We build automation exhibits to order, one customer at a time, for trade fairs and training centres.
Customers ask for a soft robot arm, driven by air through bellows, that visitors can stand beside, on a lit base of its own.

1. Seven axes and a soft gripper. Bending joints turn 90° each way, rolling joints 270° in all, each at 90°/s or more.
2. It holds 0.5 kg in any pose, also stretched out level.
3. The fingertips reach at least 800 mm sideways from the middle of the base.
4. It comes back to a taught point within 10 mm at the fingertips.
5. Visitors will touch it. The arm is covered, leaves no open gaps to trap fingers, and is no thicker than 120 mm, the gripper apart.
6. On an emergency stop or a power cut the arm must not drop. The stop follows IEC 60204-1.
7. The base glows from within and holds all the equipment. It is at most 350 mm square and 700 mm high, apart from a shelf and the controls on its back.
8. It bolts to our benches, which have M8 threads on a rectangle of 120 by 250 mm.
9. The shelf carries a tablet and objects, 5 kg anywhere on it.
10. Two people carry the whole exhibit, so it weighs at most 40 kg.
11. The hall gives 230 V through an ordinary C13 lead, and compressed air. The arm works at 6 bar.
12. A joint that leaks must come out as one unit, on site, with hand tools.
13. We need ten a year. This is a premium product: looks and smooth motion come before price, but each one must still pay for itself.
14. We are a turning and milling shop with two fitters. Ten a year will not carry hardened moulds or special machines; simple rubber moulds are the most we can write off.

# The design

**What half a kilo, held out level, asks of each joint**

I plan on modules 150 mm long and 80 mm across, at about 0.6 kg for a bending one and 0.76 kg for a rolling one. Stretched out level, 4.35 kg of arm, gripper, hoses and load lie beyond the shoulder, centred 0.52 m out: 4.35 × 9.81 × 0.52 = 22 N m. This sizes the bending joint.

The order is roll, bend, bend, roll, bend, bend, roll. Strict alternation would leave one bend at the shoulder, and the upper arm could never point below level. Two together turn 180°. It would also need a fourth rolling drive, with hoses wound round it.

**A right angle each way out of rubber**

| Bending joint | Result |
|---|---|
| One large bellows, hinged at its edge | At 80 mm across, the far side must shorten by 80 × 1.57 = 126 mm in a 100 mm chain: impossible |
| Two opposed bellows, no spine | Nothing stops them bowing into an S or giving way sideways |
| Two opposed bellows on a hinged spine | Chosen |

Four pivots at 25 mm pitch share the bend, 22.5° each. Three ribs and the two end pieces hold the bellows' necks. Each fold is an oval of 39 by 60 mm, centred 24 mm off the middle. Leaving a full bend, its mean area of 1,630 mm² at 26.6 mm gives 1,630 × 26.6 × 0.6 MPa × 0.95 = 25 N m. A straight joint gives about 20 N m.

Natural rubber seals. A knitted sheath with hoop yarn that doesn't give carries the pressure. I mould single folds, since a whole bellows would have to drag every neck over every crest of its core. They are shaped for the parked pose, where the rubber then rests. That costs four simple moulds, and the shoulder's bellows suit no other joint.

**Making four pivots act as one**

With the arm level, the first pivot of A3 carries nearly 3 N m more than the last. On soft air alone, the pivots would run to their stops one after another. Toothed sectors on the links, module 1.25 with 20 teeth to the full circle, make them turn alike.

With both bellows at 6 bar, the thrust is 2 × 1,838 mm² × 0.6 = 2,200 N, or 1,100 N a pin. At 3.8 mm from its seat this bends the 5.96 mm pin to 1,100 × 3.8 / 20.8 = 200 MPa, so it is of tempered 42CrMo4. The polymer bushes see 1,100 / (6 × 6) = 31 MPa of their 80.

**Rolling inside the same 80 mm**

A4 must turn the forearm when it is bent square with its load: about 6 N m. A 5 N m vane drive fails, so I take the 10 N m size. I buy only its vane shaft and divider. The turned carrier is both case and arm structure, which saves a case within a case. The 58 mm chamber, 42 mm long, gives 0.9 × 0.6 × 42 × (58² − 14²) / 8 = 9,000 N mm.

The vane shaft shouldn't carry the arm. Two 6805 bearings, 18 mm apart, do: at the base 22 N m / 18 mm = 1.2 kN each, against a static rating of about 2.6 kN.

| Axis | Worst case | Needs, N m | Has at 6 bar, N m |
|---|---|---|---|
| A1 | stretched arm, 1.5 kg m², to 90°/s in 0.3 s | 8 | 9 |
| A2 | arm level | 22 | 25 |
| A3 | arm level | 17 | 20 |
| A4 | forearm bent square | 6 | 9 |
| A5 | forearm level | 7 | 20 |
| A6 | wrist level | 4 | 20 |
| A7 | load 50 mm off its axis | 0.3 | 9 |

**A hand of rubber tube**

Each jaw has two rubber tubes in knit that is firm on the palm side, so air curls them. Two tubes give 2 × 0.6 × 133 mm² × 8 mm, less 0.3 N m of spring, or 0.97 N m. That is 12 N at the fingertips, 81 mm from the knuckle. Holding 0.5 kg there needs a friction of 4.9 / (2 × 12) = 0.2, which the silicone skin should give.

**Staying up, so far without brakes**

A brake of 0.15 kg in each of A3 to A6 would add about 2 N m at A2, whose present folds have no margin left at 5 bar. So this model has none, and the controller holds the arm by air. A stop is of category 1: the computer brakes the arm, lets it down and vents it, and after 10 s a safety relay cuts the valves and dumps the air. A buffer of 60 W for 15 s covers a power cut; computer, boards, valves and dump valve take 2.25 A × 24 V = 54 W, and the relay's own draw has still to be added.

**Knowing where the fingertips are**

At 0.93 m, 10 mm is 0.6°. A gear mesh alone has 0.28° of play, so a magnet and sensor read every pivot, and an 18-bit encoder sits on each vane shaft.

**Sixteen hoses and one bus**

Two 4 mm hoses serve each axis, and one each jaw. They run up both flanks, near the plane that keeps its length in a bend, under white guides. Round each drive they have slack for its swing. A bend at 90°/s takes 68 cm³/s, or 29 l/min of free air. A four-core cable runs from board to board.

**A base that glows and can be carried**

Opal acrylic walls surround four aluminium posts, a 12 mm foot plate and an 8 mm deck. These weigh 6 kg; in steel they would weigh 17 kg and take the exhibit past 40 kg. Two loaded plates drop between the posts. The shelf rests on two 20 mm square bars. With 5 kg at its far corner the nearer bar sees about 21 MPa.

**What the main pieces are made of**

| Pieces | Material | Process, and what it asks |
|---|---|---|
| Housings, carriers, covers, flanges, caps | aluminium 6061 | turned, then milled, drilled and tapped: round forms |
| Ribs | aluminium 6061 | milled, open on one side to slide over finished bellows |
| Spine links, hubs | aluminium 7075 | links milled from flat blocks, hubs turned |
| Folds, fingers | natural rubber | folds pressed on cores; fingers cut from tube |
| Gripper skin | silicone | pressed on cores in three pieces, bonded |
| Guides, shells, collar, gripper body | PA12 | laser-sintered, without tools |
| Walls, lid | acrylic | laser cut, flat |
| Equipment plates | aluminium 5052 | laser cut, tapped |
| Tool ring | acetal | turned, fluted |
| Shelf | MDF | routed, painted |

Valves, supply, relay, computer, encoders, sensors, bearings, knits and fittings are bought.

**Putting it together, and taking a joint out**

Bellows are bonded, sheathed, crimped and proof-tested on the bench. Ribs, end plate, links and guides follow, then fittings and board. The frame is filled, A1 bolted to the deck, first the bus and then the hoses threaded up through its brim, and the walls fitted. Modules then stack outward, each on a 75 mm spigot with a clocking pin and four radial screws. On each flank a further guide bridges each pair of bending modules once the hoses are in behind it. Sleeve and gripper come last. For service the sleeve peels off its tape and rolls back.

**Check against the brief**

1. Seven axes and their ranges: met joint by joint, 4 × 22.5° = 90° each way in a bend and 2 × 135° = 270° in a roll. With A2 and A3 both fully bent the same way, the arm would come down on the lid's edge, so the controller must bar that. 90°/s: to be tested.
2. 0.5 kg in any pose: missed. Held out level, it takes about 5.3 of A2's 6 bar and 5 of A3's, against the 5 bar I allow for steady work, and A2 starts slowly from there. At 5 bar A2 has only 25 × 5 / 6 = 21 N m for its 22, so the folds of A2 and A3 must grow until 5 bar holds the level arm, with the brakes of point 6 in it. Pins, moulds, thickness and the narrow gap in which a fold shuts then have to be worked out again.
3. Reach: met, 68 + 4 × 150 + 262 = 930 mm.
4. 10 mm: to be tested.
5. Thickness: met with the present folds, about 106 mm over the sleeve. The gap at the collar is 2 mm. Notches for the hoses in A1's turning brim would be 35 mm wide, and a finger in one could be caught against the collar, so the hoses rise through windows that they fill but for holes of 4 mm. Under the sleeve they bulge to within 3 mm of the collar and could sweep a fingertip along it, so the brim has a rim that turns with them and ends 1 mm below the collar's top. The gap and the force of a bump: to be tested.
6. Stop: missed. It relies on working valves and control, the price of having no brakes. If either fails, or a hose bursts, the arm can fall on a visitor, so A2 to A6 must get spring-applied brakes that close when power, control or the air in any one joint fails; in the bending joints they must grip steel cables run from foot to head beside the bellows, since on the pivots each of the four would have to hold the full 22 N m. Their grip, room and mass, and the line that releases them, have to be worked out before the folds are sized. Vented jaws also spring open and drop their load, so a valve at the gripper must lock their air in.
7. Base: size met, 300 mm square, 624 mm high with its collar. Equipment: open, as the air unit hangs on the back with the controls, and the hand-held stop and reset lie outside, on a lead. Whether the buyer counts all these as controls is still to be asked; if not, the air unit must move inside.
8. Bench bolts: met, four 9 mm holes on 120 by 250 mm, reached with shelf, front and back panel off.
9. Shelf: met by calculation. With the shelf's own weight the bar sees under 25 MPa, and 6061-T6 yields at about 240 MPa; the MDF sees under 1 MPa of some 15.
10. Mass: met, 32 kg estimated.
11. Supplies: mains met, C14 inlet. Air: open, as the 6 bar regulator can only lower the hall's pressure; the buyer has to say whether that stays above 6 bar while the arm moves.
12. Service: met by module, but slow at A1, inside the base, and at A4 and A7, whose shells hide their fixing screws until the parts beyond are off. Hoses to the joints beyond must be unplugged, at A1 also drawn out of its brim, and A2, A3 and the pair A5 and A6 need a spare each, as their bellows differ or sit the other way round.
13. Price: not costed; parts, machining and the two fitters' hours for ten a year have to be added up before release. Smooth motion: to be tested.
14. Tooling: met, with simple rubber moulds only.

The life of the bonded laps between folds is unknown, and comes first on the test bench.

I have yet to put the brakes, the gripper's valve and the larger folds into the model that follows. I won't release it for building until all are in.

design.py (build123d, millimetres) builds the pieces and their assembly, and ends with product, the parts list, where each made piece names the folder of its shop programs. Its other words: bodies: what moves as one, the first standing still; joins: how the copies of a body hold; joints: a tree, each at 0 in the pose drawn; flexible: thin and springy; couples: gears, screws, belts and cables; cables: drawn only; order: each copy with the way it comes from, and how far; show: about six seconds of the product at work; stands: false if it is held, hung or bolted down; mounted: what a wall, door or bench holds; slings: cloth or cord fast to two bodies; yearly: how many are made in a year; spec: the ratings, loads, sizes and flows of such a product; drives: what moves each axis; tools: tool points with their payload. Part 1 of 4:

FILE: design.py
"""Seven-axis pneumatic arm: four bellows segments and three vane drives in a knitted sleeve, with a soft pincer, on a lit box."""

import math
from collections import defaultdict, namedtuple

from build123d import *


# ---------------------------------------------------------------- pose and ranges
POSE = {"A1": 17, "A2": 90, "A3": 51, "A4": -42, "A5": -51, "A6": -51, "A7": 60}
ROLL_RANGE = 135  # each way from mid-swing
BEND_RANGE = 90  # each way from straight, shared by four pivots
PIVOTS = 4
TOOL_CLOCK = -90  # at mid-swing of A7 the tool's air ports lie in line with the hoses

# ---------------------------------------------------------------- the face that all modules share
ARM_D, MODULE = 80, 150
SOCKET_D, SPIGOT_D, SPIGOT_BORE, SPIGOT_L = 75, 74.94, 68, 10
LOCK_Z, CLOCK_Z, CLOCK_D, CLOCK_SEAT = 5, 2.5, 3, 2.98  # radial screws, and a dowel with its reamed seat
LEAD, RELIEF = 0.5, 1.2  # lead-in of bores and spigots, and the groove behind a small thread
WINDOW_W, DRIVE_WINDOW_W, WINDOW_Z = 32, 40, (14, 37.5)  # hoses, cable and a finger enter here, behind the bundle

# ---------------------------------------------------------------- bending segment
PITCH, RIB_T, FOOT_Z = 25, 4, 44.5  # FOOT_Z: where a rib would lie on the housing
CEILING, RECESS_D, PLATE_T, NOTCH_H = 38, 77, 8.5, 7.5
DECK_Z = FOOT_Z + RIB_T / 2
HEAD_Z = FOOT_Z + PIVOTS * PITCH
PLATE_Z = HEAD_Z - RIB_T / 2
BELLOWS_X, NECK_D = 19, 16  # the round neck between two folds, over the knit
CREST = (4.5, 43.5, 30)  # a fold swells to an oval that stands out past the ribs: from x, to x, half width
ROUNDING = (3, 12, 5)  # how far inside these its flanks leave the ribs; on the outside less, where the gap is narrow
KNIT_T, RUBBER_T, LAP_PLAY = 0.5, 1, 0.1
MOUTH_L = RIB_T + KNIT_T  # each neck goes right through its rib, one inside the other
WIDE_BORE = NECK_D - 2 * (KNIT_T + RUBBER_T)
NARROW_BORE = WIDE_BORE - 2 * RUBBER_T
CAP_STRETCH, CAP_WELL, STUD_D, STUD_PITCH, NUT_T, NIPPLE = 0.4, 18, 10, 0.75, 2.5, 3
CRIMP_Z, CRIMP_DEPTH, CRIMP_BITE = (1.4, 3), 0.4, 0.15
PLAIN_Y, GEAR_Y, EAR_Y = (26, 31.9), (33, 38), 38  # the two layers of the spine
LINK_W, EAR_X, EAR_H, EAR_SCREW_X, END_SCREW_X, END_SCREW_Z = 14, (12.5, 17.5), 6, 15, 5, -1
LINK_SCREW_X, LINK_SCREW_WELL, LINK_DOWEL_X = 7.2, (4, 2), 11  # a link's own screws and dowels
LINK_DOWEL, LINK_DOWEL_SEATS = (2, 8), (2, 2.02)  # m6, pressed into H7 in the link, and a close fit in the rib
END_FIX_Z, END_DOWEL_X, END_WELL_D, END_GRIP = -1.5, 10.5, 6, 3  # an end link's own screws and dowels; the metal under a screw's head
END_DOWEL, END_DOWEL_SEATS = (3, 10), (2.98, 3.02)  # pressed into the link, and a close fit in housing or end plate
STOP_ANGLE, HORN_W = 23.5, 4  # a pivot's hard stop, a degree past its range
GEAR_M, GEAR_Z, GEAR_PLAY = 1.25, 20, 0.03  # equal sectors make all pivots turn alike
PIN_D, PIN_SEAT, PIN_PRESS, PIN_HEAD = 5.96, 6, 6.02, (8, 1.5)  # journal, reamed seat, pressed part and head
CLIP, MAGNET = (5, 11, 0.7), (6, 2.5)  # E-clip DIN 6799: groove, across, thick; the magnet lies in a pin's head
BUSH = (6, 8, 12, 1)  # bore, seat, and the flange across and thick
CROWN_Y, CROWN_R, GUIDE_T, GUIDE_W, GUIDE_SEAT, LEG_X = 25.5, 24, 1.5, 22, 40, 10.5
EYE = (14, -17, 20)  # opening between the bellows: width, from y, to y
SLOT_W, THROAT_W = 10, 8  # the flattened necks slide into a rib by these
COVER_WINDOW, COVER_WINDOW_PITCH = (8, 2.5), 12  # along both edges of the long guide

# ---------------------------------------------------------------- boards
BOARD_D, BOARD_T, BOARD_TOP = 70, 1.6, 13
BUS_SOCKETS = [(-10, 24), (10, -24)]
SOCKET_H = 7
Bay = namedtuple("Bay", "board lift standoffs ports sockets")  # ports: x, y and the turn of the fitting, which faces its window
SEGMENT_BAY = Bay("Module board", 0, [(19, -15.5), (-19, 15.5)], [(BELLOWS_X, 0, 26), (-BELLOWS_X, 0, 206)], [(0, 27), (0, 19.5)])
DRIVE_BAY = Bay("Drive board", NIPPLE, [(25, 0), (-25, 0)], [(-22, 9, -28), (-22, -9, 208)], [(0, 27)])
SENSOR, NOZZLE = (8, 7, 3.5), (3, 7)  # body, and the port that an O-ring seals
STEM_Z, STEM_KEY, STEM_BORE, STEM_THREAD = (16.8, 25, CEILING - NIPPLE), 8, 2.2, 4.5  # lower end, head, and the seat of the fitting
GLAND, NOZZLE_ROOM = (5.4, 1.8), 3.6  # the O-ring's bore, and the room in which the port may stand off centre
PORT_Z, FITTING_REACH = sum(STEM_Z[1:]) / 2, 21
CARD, CARD_Y, CARD_PADS_Z = (13, 33), 19.7, -5.5  # its face lies on the end of a rib's slot, 1 mm short of chip on magnet
CARD_TAPER = (8.6, 7.5)  # width at its ends, which the folds pass, and where the taper begins

# ---------------------------------------------------------------- rotary module
SHOULDER_Z, TUBE_D, TUBE_BORE, BARREL_D, NOSE_D = (20, 23), 66, 62.1, 62.6, 51
CHAMBER_D, CHAMBER_Z, ROTOR_D, DRIVE_TOP = 58, (50, 92), 14, 96  # the chamber of the 10 N m size of vane drive
VANE_W, DIVIDER_HALF, PEGS, PEG = 6, 10, [(-14, 0), (-21, 0)], (3, 2)  # the vane meets the divider 9 degrees past each end of the range
COVER_SEAT_Z, COVER_SCREW_Z, COVER_PLAY, SHAFT_HOLE = 45, 41.5, 0.06, 10.1
COVER_SEAL, COVER_GROOVE, COVER_GROOVE_Z = (54, 2), 54.8, (46, 48.7)  # O-ring, squeezed 20%
SHAFT_SEAL, SHAFT_GLAND, GLAND_W, FRONT_GLAND_Z = (10, 1.5), 12.6, 2, 93  # O-ring, squeezed 13%
REAR_BUSH, GLAND_LAND = (14, 6), 1  # the land behind the rear seal takes the air's thrust, and stops the bush
SHAFT_D, SHAFT_TOP, KEY_W, KEY_TOP, KEY_Z, REAR_SHAFT_D = 10, 118, 3, 6.2, (102, 116), 6
BEARING, BEARING_PRESS = (25, 37, 7), 0.01  # 6805, in seats of k5 and M7
BEARING_Z, NOSE_TOP, RETAINER_T, TIE_R = (99, 117), 124, 2, 22
HUB_COLLAR_D, HUB_SCREW_R, HUB_PIN_R, PILOT_L = 28, 9, 8.75, 3
ENCODER_D, ENCODER_Z, ENCODER_SCREW_Y = 37, 25, 13
STRIP_Z, STRIP_X, STRIP_SCREW_Y, STRIP_T = COVER_SCREW_Z, 35.5, 7, 1.5
FLANGE_T, FLANGE_BORE, SHELL_SCREW_X = 5, 26, 27

# ---------------------------------------------------------------- covers of the drives: rows of (radius, z)
SHELL_T, SHELL_SEAT = 1.5, MODULE - FLANGE_T
BASE_SHELL, BASE_BRIM, BASE_RIM_T = (44, 144), (53, 142), 1  # the brim lies where the hoses already rise straight
MIDDLE_SHELL = [(43, 1), (46.5, 16), (46.5, 30), (43.5, 58), (41, 82)]
TURNING_SHELL = [(41, 83), (41, 100), (43, 118), (46.3, 136), (46.3, 149)]
WRIST_SHELL_R, WRIST_SHELL_TOP = 41.5, 56
CONE = [(39.5, 57), (39.5, 68), (38.3, 72), (38.3, 99), (33, 117), (28, 118), (28, 128.5), (24, 131), (24, 137)]

# ---------------------------------------------------------------- tool coupling and pincer
TOOL_NECK_Z, TOOL_Z, TOOL_NECK_D, TOOL_COLLAR = 128.5, 145, 42, (46, 3.5)
TOOL_PORT_X, TOOL_PORT_Z, TOOL_PILOT_D, TOOL_PIN_Y = 13.5, 133.5, 8, 16
TOOL_PILOT_L, TOOL_PIN, TOOL_PIN_SEAT = 12, (4, 16), (3.98, 6.5)  # pilot and pin enter before the ring's thread can start
SEAL, SEAL_POCKET = (3, 1.5), (5.8, 1.15)  # O-ring in each air port, which its pocket grips
RING_D, RING_Z, RING_RIBS, RING_THREAD, RING_PITCH = 56, (138.5, 153), 24, 48, 1.5
PALM_D, PALM_Z = 60, (155, 160)
JAW_X, JAW_Z, JAW_R, JAW_OUT, JAW_IN = 22, 165, 71, 34, 45  # root of the arc, its radius, its first and last slope
FINGER_Y, FINGER_R, FINGER_T, JACKET_T = 10, 8, 1.5, 0.7
SKIN_T, JAW_HALF, FURROW = 1, (10, 20.5), (6, 2, 44)  # furrow: radius, depth, and where it begins to run out
CUFF = [(39.27, 72), (39.27, 77), (39.27, 82), (39.3, 99)]  # stretched a little over the cone
JAW_KNUCKLE, JAW_RANGE = 12, (-35, 2)

# ---------------------------------------------------------------- sleeve
CLOTH_T, CLOTH_R, CLOTH_CROWN = 0.8, 42, 25.3
CLOTH_SWELL, WRINKLE_H, TWIST_WRINKLES = 1.8, 2.2, (9, 1.2, 45)  # over a fold; inside a bend; round the middle drive: count, height, wind
TWIST_ROWS = [(43.9, 58), (43.2, 74), (43, 90), (43.2, 106), (44.1, 123)]
MIDDLE_SLEEVE = [(0, -5.5, 1), (43.2, 1, 1), (45.4, 8, 0.9), (46.7, 16, 0.7), (46.7, 30, 0.3), (45.4, 44, 0.1), (44.6, 51, 0), (*TWIST_ROWS[0], 0)]  # least radius, z, share of the flanks
TURNING_SLEEVE = [(*TWIST_ROWS[-1], 0), (46.4, 136, 0), (46.3, 149, 0.5), (42.8, 165, 0.9), (0, 180, 1), (0, MODULE + FOOT_Z, 1)]
WRIST_SLEEVE = [(0, -5.5, 1), (42, 1, 1), (42, 20, 1), (42, 38, 0.9), (42, 55, 0.2), (40, CUFF[0][1] - 0.5, 0)]
WRIST_WRINKLES = (14, 1.3)  # pitch and height
TAPE_W, TAPE_ARC = 7, 60  # hook-and-loop tape inside each hem

# ---------------------------------------------------------------- box
BOX, PANEL_T = 300, 6
BOX_H = 600
ARM_Z = BOX_H + 23
COLLAR = [(95, 0), (95, 2), (76, 10), (63, 20.5), (59, 24)]
COLLAR_BORE, COLLAR_PILOT_D = 110, 115
COLLAR_SCREW_R, COLLAR_SCREW_ANGLE, COLLAR_SEAT = 86, 14, 2  # sunk in the rim, on both sides of each seam
SHELF_X, SHELF_W, SHELF_TOP, SHELF_T = -372, 850, 365, 50
FOOT_T, DECK_T, POST, POST_AT, BENCH_BOLT_AT = 12, 8, 20, 110, (60, 125)
STAND_D, STAND_T, STAND_SCREW_R = 104, 8, 45
INNER = BOX / 2 - PANEL_T
BACK_PLAY = 0.3  # the back panel stands between the sides, and so keeps them, the lid and the collar from swaying
DECK_TOP = ARM_Z - MODULE - STAND_T
POST_L = DECK_TOP - DECK_T - FOOT_T
BEARER, BEARER_X, BEARER_SCREW_X = 20, (-350, 120), (-320, -200)
BEARER_Y, BEARER_Z = POST_AT + (POST + BEARER) / 2, SHELF_TOP - SHELF_T + BEARER / 2
RACK_T, RACK_Z, RACK_SCREW_Z = 5, (20, 440), (40, 420)  # plates for the equipment
RACK_X = POST_AT - POST / 2 - RACK_T
PANEL_SCREW_AT, PANEL_SCREW_Z, FRONT_SCREW_Z = 80, 8, 290
RISER_X, RISER_Y, RISER_SLOT = -10, 64, (56, 14)  # the hoses rise through the deck here
Unit = namedtuple("Unit", "side y z depth width height")  # on the right (1) or left (-1) plate
TERMINAL = Unit(1, 0, 230, 85, 150, 380)
SUPPLY = Unit(-1, 45, 110, 30, 97, 129)
COMPUTER = Unit(-1, -25, 330, 42, 90, 120)
BUFFER = Unit(-1, -55, 120, 60, 64, 124)
AIR_UNIT = Unit(0, 95, 205, 45, 50, 150)  # outside, on the back panel
RELAY = Unit(-1, 87.5, 330, 119, 22.5, 99)  # its depth includes the rail
LUG_T, LUG_L = 3, 12  # the units' mounting lugs
RAIL, RAIL_Y, RAIL_SCREW_Y = (35, 27, 7.5, 1), (55, 104), (65, 90)  # top-hat rail TS 35 x 7.5, EN 60715: across, back, high, thick
EARTH_XY = (30, 100)
SLICE_Z, SLICE_PITCH = 190, 28
STOP_AT, INLET_AT, AIR_AT, NETWORK_AT = (0, 420), (-60, 60), (30, 160), (-45, 355)  # x and z on the back
VALVE_LEAD_AT, STATION_LEAD_AT, STATION_AT = (30, 265), (-36, 225), (70, 215)  # the hand-held stop lies behind the box
INLET, INLET_PITCH, INLET_BOOT, HOSE_D, BUS_D = (27, 47), 40, 40, 4, 3
LANES = [(8, 42.2), (3.8, 42.2), (2.1, 45.85), (-2.1, 45.85), (-3.8, 42.2), (-8, 42.2), (-12.2, 42.2)]  # the hose that ends next lies first
BUS_LANE = (0, 42.2)  # on the line of the pivots, which keeps its length as a segment bends

# ---------------------------------------------------------------- holes
UP = (Align.CENTER, Align.CENTER, Align.MIN)
DOWN = (Align.CENTER, Align.CENTER, Align.MAX)
COARSE = {2: 0.4, 3: 0.5, 4: 0.7, 5: 0.8, 6: 1, 8: 1.25}
Holes = namedtuple("Holes", "at d depth thread sink ream", defaults=(0, 0, False))  # at: mouths, with z out of the work; thread: its depth


def mouth(x, y, z, out=(0, 0, 1)):
    return Plane(origin=(x, y, z), z_dir=out)


def polar(r, angle, z=0):
    return Vector(r * math.cos(math.radians(angle)), r * math.sin(math.radians(angle)), z)


def circle_of(r, z, out=1, count=4, start=45):
    return [mouth(*polar(r, start + 360 * k / count, z), (0, 0, out)) for k in range(count)]


def radial(r, z, angles=(45, 135, 225, 315)):
    return [mouth(*polar(r, a, z), polar(1, a)) for a in angles]


def tapped(at, d, thread):
    return Holes(at, d, thread + 3 * COARSE[d], thread)


def seat_holes(x, z, d, thread):
    """Tapped holes in the two seats of the spine's links."""
    return tapped([mouth(s * x, y, z, (0, y, 0)) for y in (GEAR_Y[0], -PLAIN_Y[0]) for s in (1, -1)], d, thread)


def end_seat_holes(z):
    """The threads and the dowel holes for the two end links, which carry the whole thrust of the bellows."""
    return [seat_holes(END_SCREW_X, z, 3, 6), Holes(seat_holes(END_DOWEL_X, z, 3, 0).at, END_DOWEL_SEATS[1], END_DOWEL[1] / 2 + 1.5, ream=True)]


def spigot_holes(z):
    wall = (SPIGOT_D - SPIGOT_BORE) / 2 + 0.5
    return [Holes(radial(SPIGOT_D / 2, z + LOCK_Z), 3, wall, wall), Holes(radial(SPIGOT_D / 2, z + CLOCK_Z, [90]), CLOCK_SEAT, wall, ream=True)]


def unit_screws(unit):
    """y and z of the screws that hold a unit, or the relay's rail, on its plate."""
    if unit == RELAY:
        return [(y, unit.z) for y in RAIL_SCREW_Y]
    across = [s * (unit.width / 2 - 10) for s in (1, -1)] if unit == TERMINAL else [0]
    return [(unit.y + y, unit.z + s * (unit.height + LUG_L) / 2) for s in (1, -1) for y in across]


def rack_holes(side):
    units = [unit for unit in (TERMINAL, SUPPLY, COMPUTER, BUFFER, RELAY) if unit.side == side]
    return Holes([mouth(y, z, RACK_T) for unit in units for y, z in unit_screws(unit)], 4, RACK_T, RACK_T)


SIDES = (1, -1)
CORNERS = [(sx * POST_AT, sy * POST_AT) for sx in SIDES for sy in SIDES]
LOCK_HOLES = Holes(radial(ARM_D / 2, LOCK_Z), 3.4, 3, sink=7.02)
HOUSING_HOLES = end_seat_holes(FOOT_Z + END_FIX_Z)
STANDOFF_HOLES = Holes([mouth(x, y, DECK_Z) for x, y in SEGMENT_BAY.standoffs], 3, PLATE_T, PLATE_T)
STUD_HOLES = Holes([mouth(s * BELLOWS_X, 0, DECK_Z - MOUTH_L) for s in SIDES], STUD_D + 0.2, PLATE_T - MOUTH_L)
PLATE_HOLES = end_seat_holes(HEAD_Z - END_FIX_Z)
CAP_SCREW_HOLES = Holes([mouth(s * BELLOWS_X, 0, PLATE_Z + MOUTH_L, (0, 0, -1)) for s in SIDES], 3.4, PLATE_T - MOUTH_L)
RIB_HOLES = [seat_holes(LINK_SCREW_X, 0, 2, 6), Holes(seat_holes(LINK_DOWEL_X, 0, 2, 0).at, LINK_DOWEL_SEATS[1], 5.5, ream=True)]
CARD_HOLE = tapped([mouth(0, CARD_Y, 0, (0, -1, 0))], 2, 5.2)
TIE_HOLES = tapped(circle_of(TIE_R, NOSE_TOP), 3, 7)
STRIP_HOLES = Holes([mouth(TUBE_D / 2, s * STRIP_SCREW_Y, STRIP_Z, (1, 0, 0)) for s in SIDES], 3.4, 4)
COVER_SCREW_HOLES = Holes(radial(TUBE_D / 2, COVER_SCREW_Z), 3.2, 2.5, sink=7.02)
PEG_HOLES = [Holes([mouth(x, y, z, (0, 0, out)) for x, y in PEGS], PEG[0], PEG[1] + 0.3) for z, out in zip(CHAMBER_Z, SIDES)]
COVER_PORTS = [mouth(x, y, CEILING, (0, 0, -1)) for x, y, turn in DRIVE_BAY.ports]
COVER_HOLES = [tapped([mouth(x, y, CEILING, (0, 0, -1)) for x, y in DRIVE_BAY.standoffs + [(0, s * ENCODER_SCREW_Y) for s in SIDES]], 3, 5.8),
               tapped(COVER_PORTS, 5, 5.7), Holes(COVER_PORTS, 2.5, CHAMBER_Z[0] - CEILING)]
COVER_EDGE_HOLES = tapped(radial(TUBE_BORE / 2, COVER_SCREW_Z) + [mouth(TUBE_BORE / 2, s * STRIP_SCREW_Y, STRIP_Z, (1, 0, 0)) for s in SIDES], 3, 7)
HUB_HOLES = [tapped(circle_of(HUB_SCREW_R, NOSE_TOP), 4, 9.5), Holes([mouth(-HUB_PIN_R, 0, NOSE_TOP)], CLOCK_SEAT, 5, ream=True)]
RETAINER_HOLES = Holes(circle_of(TIE_R, NOSE_TOP + RETAINER_T), 3.4, RETAINER_T)
FLANGE_FLOOR, TOOL_FLOOR = NOSE_TOP + 4, NOSE_TOP + 12
FLANGE_HOLES = [Holes(circle_of(HUB_SCREW_R, FLANGE_FLOOR), 4.5, FLANGE_FLOOR - NOSE_TOP),
                Holes([mouth(-HUB_PIN_R, 0, FLANGE_FLOOR)], CLOCK_D + 0.1, FLANGE_FLOOR - NOSE_TOP),
                Holes(circle_of(SHELL_SCREW_X, MODULE, count=2, start=0), 3.2, FLANGE_T),
                Holes(circle_of(24.5, MODULE, count=2, start=90) + circle_of(24.5, MODULE), 13, FLANGE_T)]
TOOL_HOLES = [Holes(circle_of(HUB_SCREW_R, TOOL_Z), 4.5, TOOL_Z - NOSE_TOP),
              Holes(circle_of(TOOL_PORT_X, TOOL_Z, count=2, start=0), 2.5, TOOL_Z - TOOL_PORT_Z + 1),
              Holes([mouth(0, TOOL_PIN_Y, TOOL_Z)], *TOOL_PIN_SEAT, ream=True)]
TOOL_SIDE_HOLES = [Holes(radial(TOOL_NECK_D / 2 - 1, TOOL_PORT_Z, (0, 180)), 5, 7, 4.8), tapped(radial(TOOL_NECK_D / 2, TOOL_PORT_Z, (90, 270)), 3, 6.6),
                   Holes([mouth(*polar(HUB_PIN_R, 180 - TOOL_CLOCK, NOSE_TOP), (0, 0, -1))], CLOCK_D + 0.1, 4)]
STAND_HOLES = Holes(circle_of(STAND_SCREW_R, 0, start=22.5), 5.5, STAND_T)
POST_HOLES = [tapped([mouth(0, 0, POST_L), mouth(0, 0, 0, (0, 0, -1))], 6, 15),
              Holes([mouth(0, POST / 2, BEARER_Z - FOOT_T, (0, 1, 0))], 6, POST, POST),
              Holes([mouth(0, POST / 2, FRONT_SCREW_Z - FOOT_T, (0, 1, 0))], 4, POST, POST),
              Holes([mouth(POST / 2, 0, z - FOOT_T, (1, 0, 0)) for z in RACK_SCREW_Z], 5, POST, POST)]
FOOT_HOLES = [Holes([mouth(x, y, 0, (0, 0, -1)) for x, y in CORNERS], 6.6, FOOT_T, sink=13.64),
              Holes([mouth(sx * BENCH_BOLT_AT[0], sy * BENCH_BOLT_AT[1], 0, (0, 0, -1)) for sx in SIDES for sy in SIDES], 9, FOOT_T)]  # M8 bench bolts
EARTH_HOLE = tapped([mouth(*EARTH_XY, FOOT_T)], 4, 7.5)
FOOT_EDGE_HOLES = tapped([mouth(*(polar(INNER, a, PANEL_SCREW_Z) + polar(s * PANEL_SCREW_AT, a + 90)), polar(1, a)) for a in (0, 90, 180, 270)
                          for s in SIDES], 4, 8)
DECK_HOLES = [Holes([mouth(x, y, DECK_T) for x, y in CORNERS], 6.6, DECK_T), Holes(circle_of(STAND_SCREW_R, DECK_T, start=22.5), 5, DECK_T, DECK_T)]
DECK_EDGE_HOLES = tapped([mouth(s * PANEL_SCREW_AT, INNER, DECK_T / 2, (0, 1, 0)) for s in SIDES], 4, 8)
COLLAR_SCREWS = [polar(COLLAR_SCREW_R, seam + s * COLLAR_SCREW_ANGLE) for seam in (90, 270) for s in SIDES]
LID_HOLES = Holes([mouth(at.X, at.Y, PANEL_T) for at in COLLAR_SCREWS], 3.4, PANEL_T)
INLET_HOLES = Holes([mouth(INLET_AT[0] + s * INLET_PITCH / 2, INLET_AT[1], PANEL_T) for s in SIDES], 3.4, PANEL_T)
AIR_UNIT_HOLES = Holes([mouth(x, z, PANEL_T) for x, z in unit_screws(AIR_UNIT)], 4.5, PANEL_T)
BEARER_HOLES = [Holes([mouth(s * POST_AT, BEARER / 2, 0, (0, 1, 0)) for s in SIDES], 6.6, BEARER),
                Holes([mouth(x, 0, BEARER / 2) for x in BEARER_SCREW_X], 4.5, BEARER)]
SHELF_HOLES = Holes([mouth(x, s * BEARER_Y, BEARER, (0, 0, -1)) for x in BEARER_SCREW_X for s in SIDES], 3, 22)


def cut_holes(*sets):
    """Cuts sets of holes into the piece that is being built."""
    for holes in sets:
        with Locations(*holes.at):
            if holes.thread:
                Cylinder(holes.d / 2, holes.thread, align=DOWN, mode=Mode.SUBTRACT)
            if holes.depth > holes.thread:
                Cylinder((holes.d - COARSE[holes.d] if holes.thread else holes.d) / 2, holes.depth, align=DOWN, mode=Mode.SUBTRACT)
            if holes.sink:
                Cone(holes.d / 2, holes.sink / 2, (holes.sink - holes.d) / 2, align=DOWN, mode=Mode.SUBTRACT)


def rod(d, z0, z1, at=((0, 0),), mode=Mode.ADD):
    """Upright cylinders from z0 to z1, added to or cut from the piece that is being built."""
    with Locations(*[(x, y, z0) for x, y in at]):
        Cylinder(d / 2, z1 - z0, align=UP, mode=mode)


def block(x, y, z, mode=Mode.ADD):
    """A box between three pairs of coordinates."""
    with Locations((min(x), min(y), min(z))):
        Box(abs(x[1] - x[0]), abs(y[1] - y[0]), abs(z[1] - z[0]), align=Align.MIN, mode=mode)


def turned(profile, mode=Mode.ADD):
    """Revolves a closed list of (radius, z)."""
    with BuildSketch(Plane.XZ) as section:
        with BuildLine():
            Polyline(*profile, close=True)
        make_face()
    revolve(section.sketch, axis=Axis.Z, mode=mode)


def air_way(start, end, d):
    with Locations(Plane(origin=start, z_dir=end - start)):
        Cylinder(d / 2, (end - start).length, align=UP, mode=Mode.SUBTRACT)


def ring_section(radius_at, z, count=60):
    """A smooth closed section whose radius is given for each angle."""
    with BuildSketch(Plane.XY.offset(z)) as section:
        with BuildLine():
            add(Edge.make_spline([polar(radius_at(a), a) for a in range(0, 360, 360 // count)], periodic=True, parameters=list(range(count + 1))))
        make_face()
    return section.sketch


def flank_plane(y, side=1):
    """The plane at this distance on one flank; its x runs along the piece's x or -x, its y along z, and it faces outward."""
    return Plane(origin=(0, side * y, 0), x_dir=(-side, 0, 0), z_dir=(0, side, 0))


# ================================================================ the face between modules
def spigot_profile(z):
    """Outside, end and inside of a spigot that stands on the face at z."""
    r, top = SPIGOT_D / 2, z + SPIGOT_L
    return [(r, z), (r, top - LEAD), (r - LEAD, top), (SPIGOT_BORE / 2, top)]


SOCKET_PROFILE = [(SOCKET_D / 2, LEAD), (SOCKET_D / 2 + LEAD, 0), (ARM_D / 2, 0)]


def window_outline(width):
    with BuildSketch() as outline:
        with Locations((0, sum(WINDOW_Z) / 2)):
            RectangleRounded(width, WINDOW_Z[1] - WINDOW_Z[0], 4)
    return outline.sketch


def clock_outline():
    with BuildSketch() as outline:
        SlotCenterToCenter(2 * CLOCK_Z + 0.4, CLOCK_D + 0.1, rotation=90)
    return outline.sketch


def cut_socket(window):
    """Windows, clocking slot and screw holes of a module's lower end."""
    for side in SIDES:
        extrude(flank_plane(20, side) * window_outline(window), ARM_D / 2, mode=Mode.SUBTRACT)
    extrude(flank_plane(30) * clock_outline(), ARM_D / 2, mode=Mode.SUBTRACT)
    cut_holes(LOCK_HOLES)


# ================================================================ bending segment
def notch_outline(face):
    """The pocket for an end link, which opens at this face."""
    with BuildSketch() as outline:
        with Locations((0, face)):
            RectangleRounded(2 * EAR_X[1] + 0.4, 2 * NOTCH_H + 0.4, 3)
    return outline.sketch


def eye_outline():
    """The opening between the bellows."""
    with BuildSketch() as outline:
        with Locations((0, (EYE[1] + EYE[2]) / 2)):
            RectangleRounded(EYE[0], EYE[2] - EYE[1], 2.5)
    return outline.sketch


def cut_notches(face):
    extrude(flank_plane(GEAR_Y[0]) * notch_outline(face), ARM_D / 2, mode=Mode.SUBTRACT)
    extrude(flank_plane(PLAIN_Y[0], -1) * notch_outline(face), ARM_D / 2, mode=Mode.SUBTRACT)


BELLOWS_AT = [(s * BELLOWS_X, 0) for s in SIDES]
RECESS_Z = SPIGOT_L + 1
HOUSING_PROFILE = [(0, CEILING), (RECESS_D / 2, CEILING), (RECESS_D / 2, RECESS_Z), (SOCKET_D / 2, RECESS_Z), *SOCKET_PROFILE,
                   (ARM_D / 2, DECK_Z - LEAD), (ARM_D / 2 - LEAD, DECK_Z), (0, DECK_Z)]
PLATE_PROFILE = [(0, PLATE_Z), (ARM_D / 2 - LEAD, PLATE_Z), (ARM_D / 2, PLATE_Z + LEAD), (ARM_D / 2, MODULE), *spigot_profile(MODULE),
                 (SPIGOT_BORE / 2, PLATE_Z + PLATE_T), (0, PLATE_Z + PLATE_T)]


def make_segment_housing():
    with BuildPart() as housing:
        turned(HOUSING_PROFILE)
        rod(CAP_WELL, DECK_Z - MOUTH_L, DECK_Z, BELLOWS_AT, Mode.SUBTRACT)
        extrude(Plane.XY.offset(CEILING) * eye_outline(), PLATE_T, mode=Mode.SUBTRACT)
        cut_notches(DECK_Z)
        cut_socket(WINDOW_W)
        cut_holes(*HOUSING_HOLES, STANDOFF_HOLES, STUD_HOLES)
    return housing.part


def make_end_plate():
    with BuildPart() as plate:
        turned(PLATE_PROFILE)
        rod(CAP_WELL, PLATE_Z, PLATE_Z + MOUTH_L, BELLOWS_AT, Mode.SUBTRACT)
        extrude(Plane.XY.offset(PLATE_Z) * eye_outline(), PLATE_T, mode=Mode.SUBTRACT)
        cut_notches(PLATE_Z)
        cut_holes(*PLATE_HOLES, CAP_SCREW_HOLES, *spigot_holes(MODULE))
    return plate.part


def rib_outline():
    """A horseshoe that slides onto the finished pair of bellows; the plain link then closes it."""
    with BuildSketch() as outline:
        Circle(ARM_D / 2)
        with Locations((0, GEAR_Y[0] + 10), (0, -PLAIN_Y[0] - 10)):
            RectangleRounded(2 * EAR_X[1] + 6, 20, 3, mode=Mode.SUBTRACT)
        with Locations(*BELLOWS_AT):
            Circle(NECK_D / 2, mode=Mode.SUBTRACT)
        Rectangle(2 * BELLOWS_X, THROAT_W, mode=Mode.SUBTRACT)
        with Locations((0, CARD_Y)):
            Rectangle(SLOT_W, ARM_D, align=(Align.CENTER, Align.MAX), mode=Mode.SUBTRACT)
        with Locations(*[(s * (SLOT_W / 2 - 1), CARD_Y - 1) for s in SIDES]):
            Circle(1.7, mode=Mode.SUBTRACT)  # room for the card's corners
        fillet([v for v in outline.vertices() if abs(abs(v.Y) - THROAT_W / 2) < 1e-6], 1.5)
    return outline.sketch


def make_rib():
    with BuildPart() as rib:
        extrude(rib_outline(), RIB_T / 2, both=True)
        cut_holes(*RIB_HOLES, CARD_HOLE)
    return rib.part


def sector_outline():
    """Five involute teeth about the origin, a quarter pitch off the centre line, so that a sector meshes with its own copy."""
    pitch_r = GEAR_M * GEAR_Z / 2
    base_r, tip_r, root_r = pitch_r * math.cos(math.radians(20)), pitch_r + GEAR_M, pitch_r - 1.25 * GEAR_M
    unrolled = lambda r: math.tan(math.acos(base_r / r)) - math.acos(base_r / r)
    half = lambda r: math.degrees(math.pi / 2 / GEAR_Z - GEAR_PLAY / 2 / pitch_r + unrolled(pitch_r) - unrolled(r))
    step = 360 / GEAR_Z
    teeth = [90 + (k + 0.25) * step for k in range(-2, 3)]
    with BuildSketch() as outline:
        with BuildLine():
            for angle in teeth:
                for s in SIDES:
                    ThreePointArc(*[polar(r, angle + s * half(r)) for r in (base_r, pitch_r, tip_r)])
                ThreePointArc(*[polar(tip_r, angle + s * half(tip_r)) for s in (-1, 0, 1)])
            for angle in teeth[:-1]:
                ThreePointArc(polar(base_r, angle + half(base_r)), polar(root_r, angle + step / 2), polar(base_r, angle + step - half(base_r)))
            Polyline(polar(base_r, teeth[-1] + half(base_r)), (-LINK_W / 2, 0), (LINK_W / 2, 0), polar(base_r, teeth[0] - half(base_r)))
        make_face()
    return outline.sketch


def pivots_of(end):
    return [(0, PITCH / 2)] if end else [(0, s * PITCH / 2) for s in SIDES]


def ear_outline(end):
    """The cross bar by which a link is screwed to its rib or plate."""
    with BuildSketch() as outline:
        with Locations((0, (RIB_T - NOTCH_H) / 2 if end else 0)):
            Rectangle(2 * EAR_X[1], NOTCH_H if end else EAR_H)
        if end:
            fillet(outline.vertices().group_by(Axis.Y)[0], 3.1)
    return outline.sketch


def horn_outline():
    """At the end of a bend its tip meets the ear of the next plain link."""
    tip = lambda x: Vector(0, PITCH / 2) + Vector(x, (PITCH - EAR_H) / 2).rotate(Axis.Z, -STOP_ANGLE)
    with BuildSketch() as outline:
        with BuildLine():
            Polyline((EAR_X[1] - HORN_W, 0), (EAR_X[1], 0), (EAR_X[1], EAR_H / 2), tip(EAR_X[0] + HORN_W), tip(EAR_X[0]), (EAR_X[1] - HORN_W, EAR_H), close=True)
        make_face()
        mirror(about=Plane.YZ)
    return outline.sketch


def link_outline(geared, end):
    with BuildSketch() as outline:
        add(ear_outline(end))
        for x, y in pivots_of(end):
            with Locations((x, y / 2)):
                Rectangle(LINK_W, PITCH / 2)
            with Locations(Location((x, y), 0 if y > 0 else 180)):
                add(sector_outline()) if geared else Circle(LINK_W / 2)
            if geared:
                add(horn_outline(), rotation=0 if y > 0 else 180)
        roots = (LINK_W / 2, EAR_X[1] - HORN_W)
        fillet([v for v in outline.vertices() if any(abs(abs(v.X) - x) < 1e-6 for x in roots) and abs(v.Y) < RIB_T], 1.6)
    return outline.sketch


def link_thickness(geared):
    return GEAR_Y[1] - GEAR_Y[0] if geared else PLAIN_Y[1] - PLAIN_Y[0]


def link_holes(geared, end):
    """The pivots, the threads for the hose guide, and what holds the link itself."""
    thick = link_thickness(geared)
    pair = lambda x, z=thick: [mouth(s * x, END_SCREW_Z * end, z) for s in SIDES]
    sets = [Holes([mouth(x, y, thick) for x, y in pivots_of(end)], BUSH[1] if geared else PIN_SEAT, thick, ream=True),
            Holes(pair(EAR_SCREW_X), 2, thick, thick) if geared else tapped(pair(EAR_SCREW_X, EAR_Y - PLAIN_Y[0]), 2, 5)]
    if end:
        dowels, bolts = ([mouth(s * x, END_FIX_Z, thick) for s in SIDES] for x in (END_DOWEL_X, END_SCREW_X))
        return sets + [Holes(dowels, END_DOWEL_SEATS[0], thick, ream=True), Holes(bolts, 3.2, thick), Holes(bolts, END_WELL_D, thick - END_GRIP)]
    return sets + [Holes(pair(LINK_DOWEL_X), LINK_DOWEL_SEATS[0], thick, ream=True), Holes(pair(LINK_SCREW_X), 2.2, thick), Holes(pair(LINK_SCREW_X), *LINK_SCREW_WELL)]


def link(geared, end):
    """A link of the spine, lying on its seat; a plain link's ears rise to the level of the geared ones, for the horns and the hose guides."""
    with BuildPart() as part:
        extrude(link_outline(geared, end), link_thickness(geared))
        if not geared:
            with BuildSketch():
                add(ear_outline(end))
                Rectangle(2 * EAR_X[0], PITCH, mode=Mode.SUBTRACT)
            extrude(amount=EAR_Y - PLAIN_Y[0])
        cut_holes(*link_holes(geared, end))
    return part.part


def make_gear_link():
    return link(True, False)


def make_plain_link():
    return link(False, False)


def make_gear_end_link():
    return link(True, True)


def make_plain_end_link():
    return link(False, True)


PIN_GROOVE = (GEAR_Y[1] - PLAIN_Y[0] + 0.05, GEAR_Y[1] - PLAIN_Y[0] + CLIP[2] + 0.1)
PIN_TOP, PIN_STEP, MAGNET_WELL = PIN_GROOVE[1] + 1.2, PLAIN_Y[1] - PLAIN_Y[0] - 0.2, (MAGNET[0] + 0.1, 0.5)
PIN_PROFILE = [(0, -PIN_HEAD[1]), (PIN_HEAD[0] / 2, -PIN_HEAD[1]), (PIN_HEAD[0] / 2, 0), (PIN_PRESS / 2, 0), (PIN_PRESS / 2, PIN_STEP - LEAD),
               (PIN_D / 2, PIN_STEP),
               (PIN_D / 2, PIN_GROOVE[0]), (CLIP[0] / 2, PIN_GROOVE[0]), (CLIP[0] / 2, PIN_GROOVE[1]), (PIN_D / 2, PIN_GROOVE[1]),
               (PIN_D / 2, PIN_TOP - 0.3), (PIN_D / 2 - 0.3, PIN_TOP), (0, PIN_TOP)]


def make_hinge_pin():
    """Pressed into a plain link from its seat, up to the head; the geared link turns on the free end, behind a clip."""
    with BuildPart() as pin:
        turned(PIN_PROFILE)
        rod(MAGNET_WELL[0], -PIN_HEAD[1], MAGNET_WELL[1] - PIN_HEAD[1], mode=Mode.SUBTRACT)
    return pin.part


def make_bush():
    with BuildPart() as bush:
        rod(BUSH[2], -BUSH[3], 0)
        rod(BUSH[1] + 0.04, 0, GEAR_Y[1] - GEAR_Y[0])
        rod(BUSH[0], -BUSH[3], GEAR_Y[1] - GEAR_Y[0], mode=Mode.SUBTRACT)
    return bush.part


def next_rib(angle, share=1):
    """From one rib's middle to the next, or a share of the way, when the pivot between them stands at this angle."""
    chord = PITCH * math.cos(math.radians(angle / 2))
    return Rot(0, -angle / 2, 0) * Pos(0, 0, chord * share) * Rot(0, angle * (0.5 - share), 0)


BULGE = [(0, 0), (0.025, 0.28), (0.08, 0.53), (0.22, 0.82), (0.5, 1), (0.78, 0.82), (0.92, 0.53), (0.975, 0.28), (1, 0)]  # share of the gap, share of the rounding


def rib_gap(angle, x):
    """Between the faces of two ribs, this far to the open side of their pivot."""
    half = math.radians(angle / 2)
    return (PITCH - RIB_T) * math.cos(half) + 2 * x * math.sin(half)


def fold_section(opening, swell, under):
    """An oval of a fold whose pivot stands open by this angle."""
    outside = min(ROUNDING[1], rib_gap(opening, CREST[1]) / 2)
    near, far, wide = (depth * (1 - swell) + under for depth in (ROUNDING[0], outside, ROUNDING[2]))
    x0, x1, half = CREST[0] + near, CREST[1] - far, CREST[2] - wide
    rays = [polar(1, angle) for angle in range(0, 360, 15)]
    with BuildSketch() as section:
        with BuildLine():
            add(Edge.make_spline([Vector((x0 + x1 + (x1 - x0) * ray.X) / 2, half * ray.Y) for ray in rays], periodic=True, parameters=list(range(len(rays) + 1))))
        make_face()
    return section.sketch


def fold_body(angle, side, under, lower, upper):
    """All that lies deeper than under below the knit, in one fold. Its flanks lie flat on the ribs; lower, upper: diameter and length of its necks."""
    face, beside = RIB_T / 2 + under, Rot(0, 0, 90 - 90 * side)
    with BuildPart(mode=Mode.PRIVATE) as body:
        loft([next_rib(angle, share) * beside * Pos(0, 0, face * (1 - 2 * share)) * fold_section(side * angle, swell, under) for share, swell in BULGE])
        for rib, (d, length) in ((Location(), lower), (next_rib(angle) * Rot(180, 0, 0), upper)):
            if under + length:
                with Locations(rib * Pos(side * BELLOWS_X, 0, face)):
                    Cylinder(d / 2, under + length, align=DOWN)
    return body.part


def rubber_bodies(angle, side):
    """The outside and the inside of a fold's rubber: its narrow neck laps 5 mm into the wide neck of the next."""
    return (fold_body(angle, side, KNIT_T, (NECK_D - 2 * KNIT_T, MOUTH_L), (WIDE_BORE - LAP_PLAY, MOUTH_L)),
            fold_body(angle, side, KNIT_T + RUBBER_T, (WIDE_BORE, MOUTH_L), (NARROW_BORE, MOUTH_L)))


def wall_between(outer, inner):
    with BuildPart() as wall:
        add(outer)
        add(inner, mode=Mode.SUBTRACT)
    return wall.part


def fold(angle, side):
    """Every fold has the wall to open to the stop without stretching: the shut one 37 mm outside and 26 inside, for gaps of 32 and 25."""
    return wall_between(*rubber_bodies(angle, side))


def sheath(angle, side, last):
    """The length of a bellows' one-piece knit that lies over one fold. It is soft against the rubber and gives lengthwise;
    its hoop yarn is knitted to the girth of neck and crest, and doesn't give."""
    inside = NECK_D - 2 * KNIT_T
    outer, inner = ((WIDE_BORE + 2 * KNIT_T - LAP_PLAY, RIB_T), (WIDE_BORE - LAP_PLAY, RIB_T)) if last else ((0, 0), (inside, 0))
    return wall_between(fold_body(angle, side, 0, (NECK_D, RIB_T), outer), fold_body(angle, side, KNIT_T, (inside, RIB_T), inner))


FULL, HALF = POSE["A2"] / PIVOTS, POSE["A3"] / PIVOTS
FOLDS = {"Wide": (FULL, 1), "Shut": (FULL, -1), "Long": (HALF, 1), "Short": (HALF, -1)}


def make_wide_fold():
    return fold(*FOLDS["Wide"])


def make_shut_fold():
    return fold(*FOLDS["Shut"])


def make_long_fold():
    return fold(*FOLDS["Long"])


def make_short_fold():
    return fold(*FOLDS["Short"])


def cap_profile(d, top):
    """The spigot on which rubber and knit are crimped, with its groove."""
    r, (low, high) = d / 2, CRIMP_Z
    return [(r, 0), (r, low), (r - CRIMP_DEPTH, low), (r - CRIMP_DEPTH, high), (r, high), (r, top - 1), (r - 1, top), (0, top)]


PORT_CAP_D, BLIND_CAP_D, STUD_L = WIDE_BORE + CAP_STRETCH, NARROW_BORE + CAP_STRETCH, PLATE_T - MOUTH_L + NIPPLE
PORT_CAP_PROFILE = [(0, -STUD_L), (STUD_D / 2 - LEAD, -STUD_L), (STUD_D / 2, LEAD - STUD_L), (STUD_D / 2, -RELIEF), (4.5, -RELIEF), (4.5, 0),
                    *cap_profile(PORT_CAP_D, 6)]
PORT_CAP_HOLES = [Holes([mouth(0, 0, -STUD_L, (0, 0, -1))], 5, STUD_L + 6, 6)]
BLIND_CAP_PROFILE = [(0, 0), *cap_profile(BLIND_CAP_D, 8.5)]
BLIND_CAP_HOLES = [tapped([mouth(0, 0, 0, (0, 0, -1))], 3, 5)]


def make_port_cap():
    with BuildPart() as cap:
        turned(PORT_CAP_PROFILE)
        cut_holes(*PORT_CAP_HOLES)
    return cap.part


def make_blind_cap():
    with BuildPart() as cap:
        turned(BLIND_CAP_PROFILE)
        cut_holes(*BLIND_CAP_HOLES)
    return cap.part


def tube(outer, inner, z0, z1):
    with BuildPart() as part:
        rod(outer, z0, z1)
        rod(inner, z0, z1, mode=Mode.SUBTRACT)
    return part.part


def make_crimp_ring(neck):
    bore = neck - 2 * CRIMP_BITE
    return tube(bore + 1.2, bore, KNIT_T, RIB_T)


def crown_section(wall):
    """The arch over the hoses, or with a wall the room under it."""
    with BuildSketch() as section:
        with Locations((0, CROWN_Y)):
            Circle(CROWN_R - wall)
    return section.sketch


def guide(legs, nose, socket, tail=0):
    """A hose guide on the +y flank. legs: heights of its screws; nose and socket: pivots at which it ends round and hollow; tail: where a square end lies."""
    low, high = tail if nose is None else nose - GUIDE_W / 2, tail if socket is None else socket - 5.5
    with BuildPart() as part:
        extrude(Plane.XY.offset(low) * crown_section(0), high - low)
        with BuildSketch(flank_plane(0)):
            with Locations((0, ((low if nose is None else nose) + high) / 2)):
                Rectangle(GUIDE_W, high - (low if nose is None else nose))
            if nose is not None:
                with Locations((0, nose)):
                    Circle(GUIDE_W / 2)
            with Locations((0, sum(legs) / len(legs))):
                RectangleRounded(2 * EAR_X[1], max(legs) - min(legs) + EAR_H, 1.5)
            if len(legs) > 1:
                with Locations((0, sum(legs) / 2)), GridLocations(2 * EAR_X[0] + COVER_WINDOW[1], COVER_WINDOW_PITCH, 2, 3):
                    RectangleRounded(*reversed(COVER_WINDOW), 0.8, mode=Mode.SUBTRACT)
            if socket is not None:
                with Locations((0, socket)):
                    Circle(GUIDE_W / 2 + 0.6, mode=Mode.SUBTRACT)
        extrude(amount=ARM_D, mode=Mode.INTERSECT)
        with BuildPart(mode=Mode.SUBTRACT):
            extrude(Plane.XY.offset(low) * crown_section(GUIDE_T), high - low)
            for z in legs:
                for s in SIDES:
                    block((s * LEG_X, s * ARM_D), (EAR_Y, ARM_D), (z - EAR_H / 2, z + EAR_H / 2), Mode.SUBTRACT)
        block((-ARM_D, ARM_D), (0, EAR_Y), (low, high), Mode.SUBTRACT)
        seats = [mouth(s * EAR_SCREW_X, ARM_D, z, (0, 1, 0)) for z in legs for s in SIDES]
        cut_holes(Holes(seats, 4.2, ARM_D - GUIDE_SEAT), Holes(seats, 2.4, ARM_D))
    return part.part


def make_rib_guide():
    return guide([0], -PITCH / 2, PITCH / 2)


def make_foot_guide():
    return guide([END_SCREW_Z], None, PITCH / 2, END_SCREW_Z - 3)


def make_head_guide():
    return guide([-END_SCREW_Z], -PITCH / 2, None, 3 - END_SCREW_Z)


BRIDGE = MODULE - HEAD_Z + FOOT_Z


def make_bridge_guide():
    return guide([-END_SCREW_Z, BRIDGE + END_SCREW_Z], -PITCH / 2, BRIDGE + PITCH / 2)


def round_board(bay):
    with BuildPart() as board:
        rod(BOARD_D, 0, BOARD_T)
        rod(3.2, 0, BOARD_T, bay.standoffs, Mode.SUBTRACT)
    return board.part


def make_module_board():
    return round_board(SEGMENT_BAY)


def make_drive_board():
    return round_board(DRIVE_BAY)


def card_outline():
    """Its waist slides in a rib's slot, and the notches straddle the rib, so that each chip stands on its pivot's axis."""
    with BuildSketch() as outline:
        half = [(CARD[0] / 2, CARD_TAPER[1]), (CARD_TAPER[0] / 2, CARD[1] / 2), (-CARD_TAPER[0] / 2, CARD[1] / 2), (-CARD[0] / 2, CARD_TAPER[1])]
        Polygon(*half, *[(-x, -y) for x, y in half], align=None)
        with Locations(*[(s * (SLOT_W - 0.1 + CARD[0]) / 2, 0) for s in SIDES]):
            RectangleRounded(CARD[0], RIB_T + 0.1, 0.5, mode=Mode.SUBTRACT)
    return outline.sketch


def make_sensor_card():
    with BuildPart() as card:
        extrude(card_outline(), BOARD_T)
        rod(2.2, 0, BOARD_T, mode=Mode.SUBTRACT)
    return card.part


STEM_TOP, STEM_WAIST = STEM_Z[2] + STEM_THREAD, 4.2
STEM_PROFILE = [(0, STEM_Z[1]), (2.5, STEM_Z[1]), (2.5, STEM_Z[1] + 2), (STEM_WAIST / 2, STEM_Z[1] + 2), (STEM_WAIST / 2, STEM_Z[2] - 2), (2.5, STEM_Z[2] - 2),
                (2.5, STEM_TOP - LEAD), (2.5 - LEAD, STEM_TOP), (0, STEM_TOP)]
STEM_CROSS_HOLE = Holes([mouth(STEM_WAIST / 2, 0, PORT_Z, (1, 0, 0))], 2, STEM_WAIST)


def make_sensor_stem():
    """The hollow screw of a chamber's fitting. The sensor's port goes 7 mm up into its head, through an O-ring that the sensor's body keeps in."""
    with BuildPart() as stem:
        hexagon(STEM_KEY, *STEM_Z[:2])
        turned(STEM_PROFILE)
        for d, top in ((GLAND[0], STEM_Z[0] + GLAND[1]), (NOZZLE_ROOM, STEM_Z[1] - 1), (STEM_BORE, STEM_TOP)):
            rod(d, STEM_Z[0], top, mode=Mode.SUBTRACT)
        cut_holes(STEM_CROSS_HOLE)
    return stem.part


# ================================================================ rotary module
INNER_SEAT_R, OUTER_SEAT_R = (BEARING[0] + BEARING_PRESS) / 2, (BEARING[1] - BEARING_PRESS) / 2
FRONT_GLAND = (FRONT_GLAND_Z, FRONT_GLAND_Z + GLAND_W)
CARRIER_PROFILE = [(SOCKET_D / 2, SHOULDER_Z[0]), *SOCKET_PROFILE, (ARM_D / 2, SHOULDER_Z[1] - LEAD), (ARM_D / 2 - LEAD, SHOULDER_Z[1]),
                   (TUBE_D / 2, SHOULDER_Z[1]), (TUBE_D / 2, CHAMBER_Z[0] - 2), (BARREL_D / 2, CHAMBER_Z[0]),
                   (BARREL_D / 2, BEARING_Z[0] - LEAD), (BARREL_D / 2 - LEAD, BEARING_Z[0]), (NOSE_D / 2, BEARING_Z[0]), (NOSE_D / 2, NOSE_TOP),
                   (OUTER_SEAT_R + LEAD, NOSE_TOP), (OUTER_SEAT_R, NOSE_TOP - LEAD), (OUTER_SEAT_R, BEARING_Z[0]), (17, BEARING_Z[0]), (17, DRIVE_TOP),
                   (SHAFT_HOLE / 2, DRIVE_TOP), (SHAFT_HOLE / 2, CHAMBER_Z[1]), (CHAMBER_D / 2, CHAMBER_Z[1]),
                   (CHAMBER_D / 2, COVER_SEAT_Z + 1), (CHAMBER_D / 2 + LEAD, COVER_SEAT_Z), (TUBE_BORE / 2, COVER_SEAT_Z),
                   (TUBE_BORE / 2, SHOULDER_Z[0] + LEAD), (TUBE_BORE / 2 + LEAD, SHOULDER_Z[0])]


def make_carrier():
    """The module's body is also the case of its vane drive."""
    with BuildPart() as carrier:
        turned(CARRIER_PROFILE)
        rod(SHAFT_GLAND, *FRONT_GLAND, mode=Mode.SUBTRACT)
        cut_socket(DRIVE_WINDOW_W)
        cut_holes(TIE_HOLES, STRIP_HOLES, COVER_SCREW_HOLES, PEG_HOLES[1])
    return carrier.part


RIM_R, PLUG_RIM_R, REAR_BUSH_TOP = (TUBE_BORE - COVER_PLAY) / 2, (CHAMBER_D - COVER_PLAY) / 2, CEILING + REAR_BUSH[1]
REAR_GLAND_Z = REAR_BUSH_TOP + GLAND_LAND
REAR_GLAND = (REAR_GLAND_Z, REAR_GLAND_Z + GLAND_W)

COVER_PROFILE = [(REAR_BUSH[0] / 2 + LEAD, CEILING), (RIM_R, CEILING), (RIM_R, COVER_SEAT_Z - LEAD), (RIM_R - LEAD, COVER_SEAT_Z), (PLUG_RIM_R, COVER_SEAT_Z),
                 (PLUG_RIM_R, COVER_GROOVE_Z[0]), (COVER_GROOVE / 2, COVER_GROOVE_Z[0]), (COVER_GROOVE / 2, COVER_GROOVE_Z[1]), (PLUG_RIM_R, COVER_GROOVE_Z[1]),
                 (PLUG_RIM_R, CHAMBER_Z[0]), (SHAFT_HOLE / 2, CHAMBER_Z[0]), (SHAFT_HOLE / 2, REAR_BUSH_TOP), (REAR_BUSH[0] / 2, REAR_BUSH_TOP),
                 (REAR_BUSH[0] / 2, CEILING + LEAD)]


def make_rear_cover():
    """Shuts the chamber, with a port on each side of the divider; four radial screws take the 1.5 kN on it."""
    with BuildPart() as cover:
        turned(COVER_PROFILE)
        rod(SHAFT_GLAND, *REAR_GLAND, mode=Mode.SUBTRACT)
        cut_holes(*COVER_HOLES, COVER_EDGE_HOLES, PEG_HOLES[0])
    return cover.part


HUB_PROFILE = [(SHAFT_D / 2, BEARING_Z[0] - 2), (HUB_COLLAR_D / 2, BEARING_Z[0] - 2), (HUB_COLLAR_D / 2, BEARING_Z[0]), (INNER_SEAT_R, BEARING_Z[0]),
               (INNER_SEAT_R, NOSE_TOP - LEAD), (INNER_SEAT_R - LEAD, NOSE_TOP), (SHAFT_D / 2, NOSE_TOP)]
KEYWAY_TOP = KEY_TOP + 0.2


def make_hub():
    with BuildPart() as hub:
        turned(HUB_PROFILE)
        block((0, KEYWAY_TOP), (-KEY_W / 2, KEY_W / 2), (DRIVE_TOP, NOSE_TOP), Mode.SUBTRACT)  # DIN 6885 key, 3 x 3
        cut_holes(*HUB_HOLES)
    return hub.part


SPACER_Z = (BEARING_Z[0] + BEARING[2], BEARING_Z[1])
INNER_SPACER, OUTER_SPACER, RETAINER_BORE = (HUB_COLLAR_D, 25.1), (36.9, 34), 34


def make_inner_spacer():
    return tube(*INNER_SPACER, *SPACER_Z)


def make_outer_spacer():
    return tube(*OUTER_SPACER, *SPACER_Z)


def make_retainer():
    with BuildPart() as ring:
        add(tube(NOSE_D, RETAINER_BORE, NOSE_TOP, NOSE_TOP + RETAINER_T))
        cut_holes(RETAINER_HOLES)
    return ring.part


PILOT_PROFILE = [(0, NOSE_TOP - PILOT_L), (SHAFT_D / 2 - LEAD, NOSE_TOP - PILOT_L), (SHAFT_D / 2 - 0.02, NOSE_TOP - PILOT_L + LEAD),
                 (SHAFT_D / 2 - 0.02, NOSE_TOP), (HUB_COLLAR_D / 2, NOSE_TOP)]
FLANGE_PROFILE = [*PILOT_PROFILE, (HUB_COLLAR_D / 2, NOSE_TOP + 1), (15.5, NOSE_TOP + 2.5), (15.5, MODULE - FLANGE_T), (ARM_D / 2, MODULE - FLANGE_T),
                  (ARM_D / 2, MODULE),
                  *spigot_profile(MODULE), (SPIGOT_BORE / 2, MODULE), (FLANGE_BORE / 2, MODULE), (FLANGE_BORE / 2, FLANGE_FLOOR), (0, FLANGE_FLOOR)]


def make_output_flange():
    with BuildPart() as flange:
        turned(FLANGE_PROFILE)
        cut_holes(*FLANGE_HOLES, *spigot_holes(MODULE))
    return flange.part


TOOL_PROFILE = [*PILOT_PROFILE, (HUB_COLLAR_D / 2, TOOL_NECK_Z), (TOOL_NECK_D / 2 - LEAD, TOOL_NECK_Z), (TOOL_NECK_D / 2, TOOL_NECK_Z + LEAD),
                (TOOL_NECK_D / 2, TOOL_Z - TOOL_COLLAR[1]),
                (TOOL_COLLAR[0] / 2, TOOL_Z - TOOL_COLLAR[1]), (TOOL_COLLAR[0] / 2, TOOL_Z - LEAD), (TOOL_COLLAR[0] / 2 - LEAD, TOOL_Z), (0, TOOL_Z)]
TOOL_SEALS = Holes(circle_of(TOOL_PORT_X, TOOL_Z, count=2, start=0), *SEAL_POCKET)
TOOL_WELLS = [Holes(circle_of(HUB_SCREW_R, TOOL_Z), 7.6, TOOL_Z - TOOL_FLOOR), Holes([mouth(0, 0, TOOL_Z)], TOOL_PILOT_D, TOOL_PILOT_L + 1)]
TOOL_SPOTS = Holes(radial(TOOL_NECK_D / 2, TOOL_PORT_Z, (0, 180)), 8.5, 1)


def make_tool_flange():
    with BuildPart() as flange:
        turned(TOOL_PROFILE)
        cut_holes(TOOL_SEALS, TOOL_SPOTS, *TOOL_WELLS, *TOOL_HOLES, *TOOL_SIDE_HOLES)
    return flange.part


RING_LIP_TOP = TOOL_Z - TOOL_COLLAR[1]
RING_PROFILE = [(TOOL_NECK_D / 2 + 0.2, RING_Z[0]), (RING_D / 2 - LEAD, RING_Z[0]), (RING_D / 2, RING_Z[0] + LEAD), (RING_D / 2, RING_Z[1] - LEAD),
                (RING_D / 2 - LEAD, RING_Z[1]),
                (RING_THREAD / 2, RING_Z[1]), (RING_THREAD / 2, RING_LIP_TOP + 3), (RING_THREAD / 2 + 0.3, RING_LIP_TOP + 3),
                (RING_THREAD / 2 + 0.3, RING_LIP_TOP), (TOOL_NECK_D / 2 + 0.2, RING_LIP_TOP)]
RING_FLUTE = (6, RING_D / 2 + 2.2)  # diameter, and the radius on which the flutes' centres lie


def make_tool_ring():
    with BuildPart() as ring:
        turned(RING_PROFILE)
        with Locations((0, 0, RING_Z[0])), PolarLocations(RING_FLUTE[1], RING_RIBS):
            Cylinder(RING_FLUTE[0] / 2, RING_Z[1] - RING_Z[0], align=UP, mode=Mode.SUBTRACT)
    return ring.part
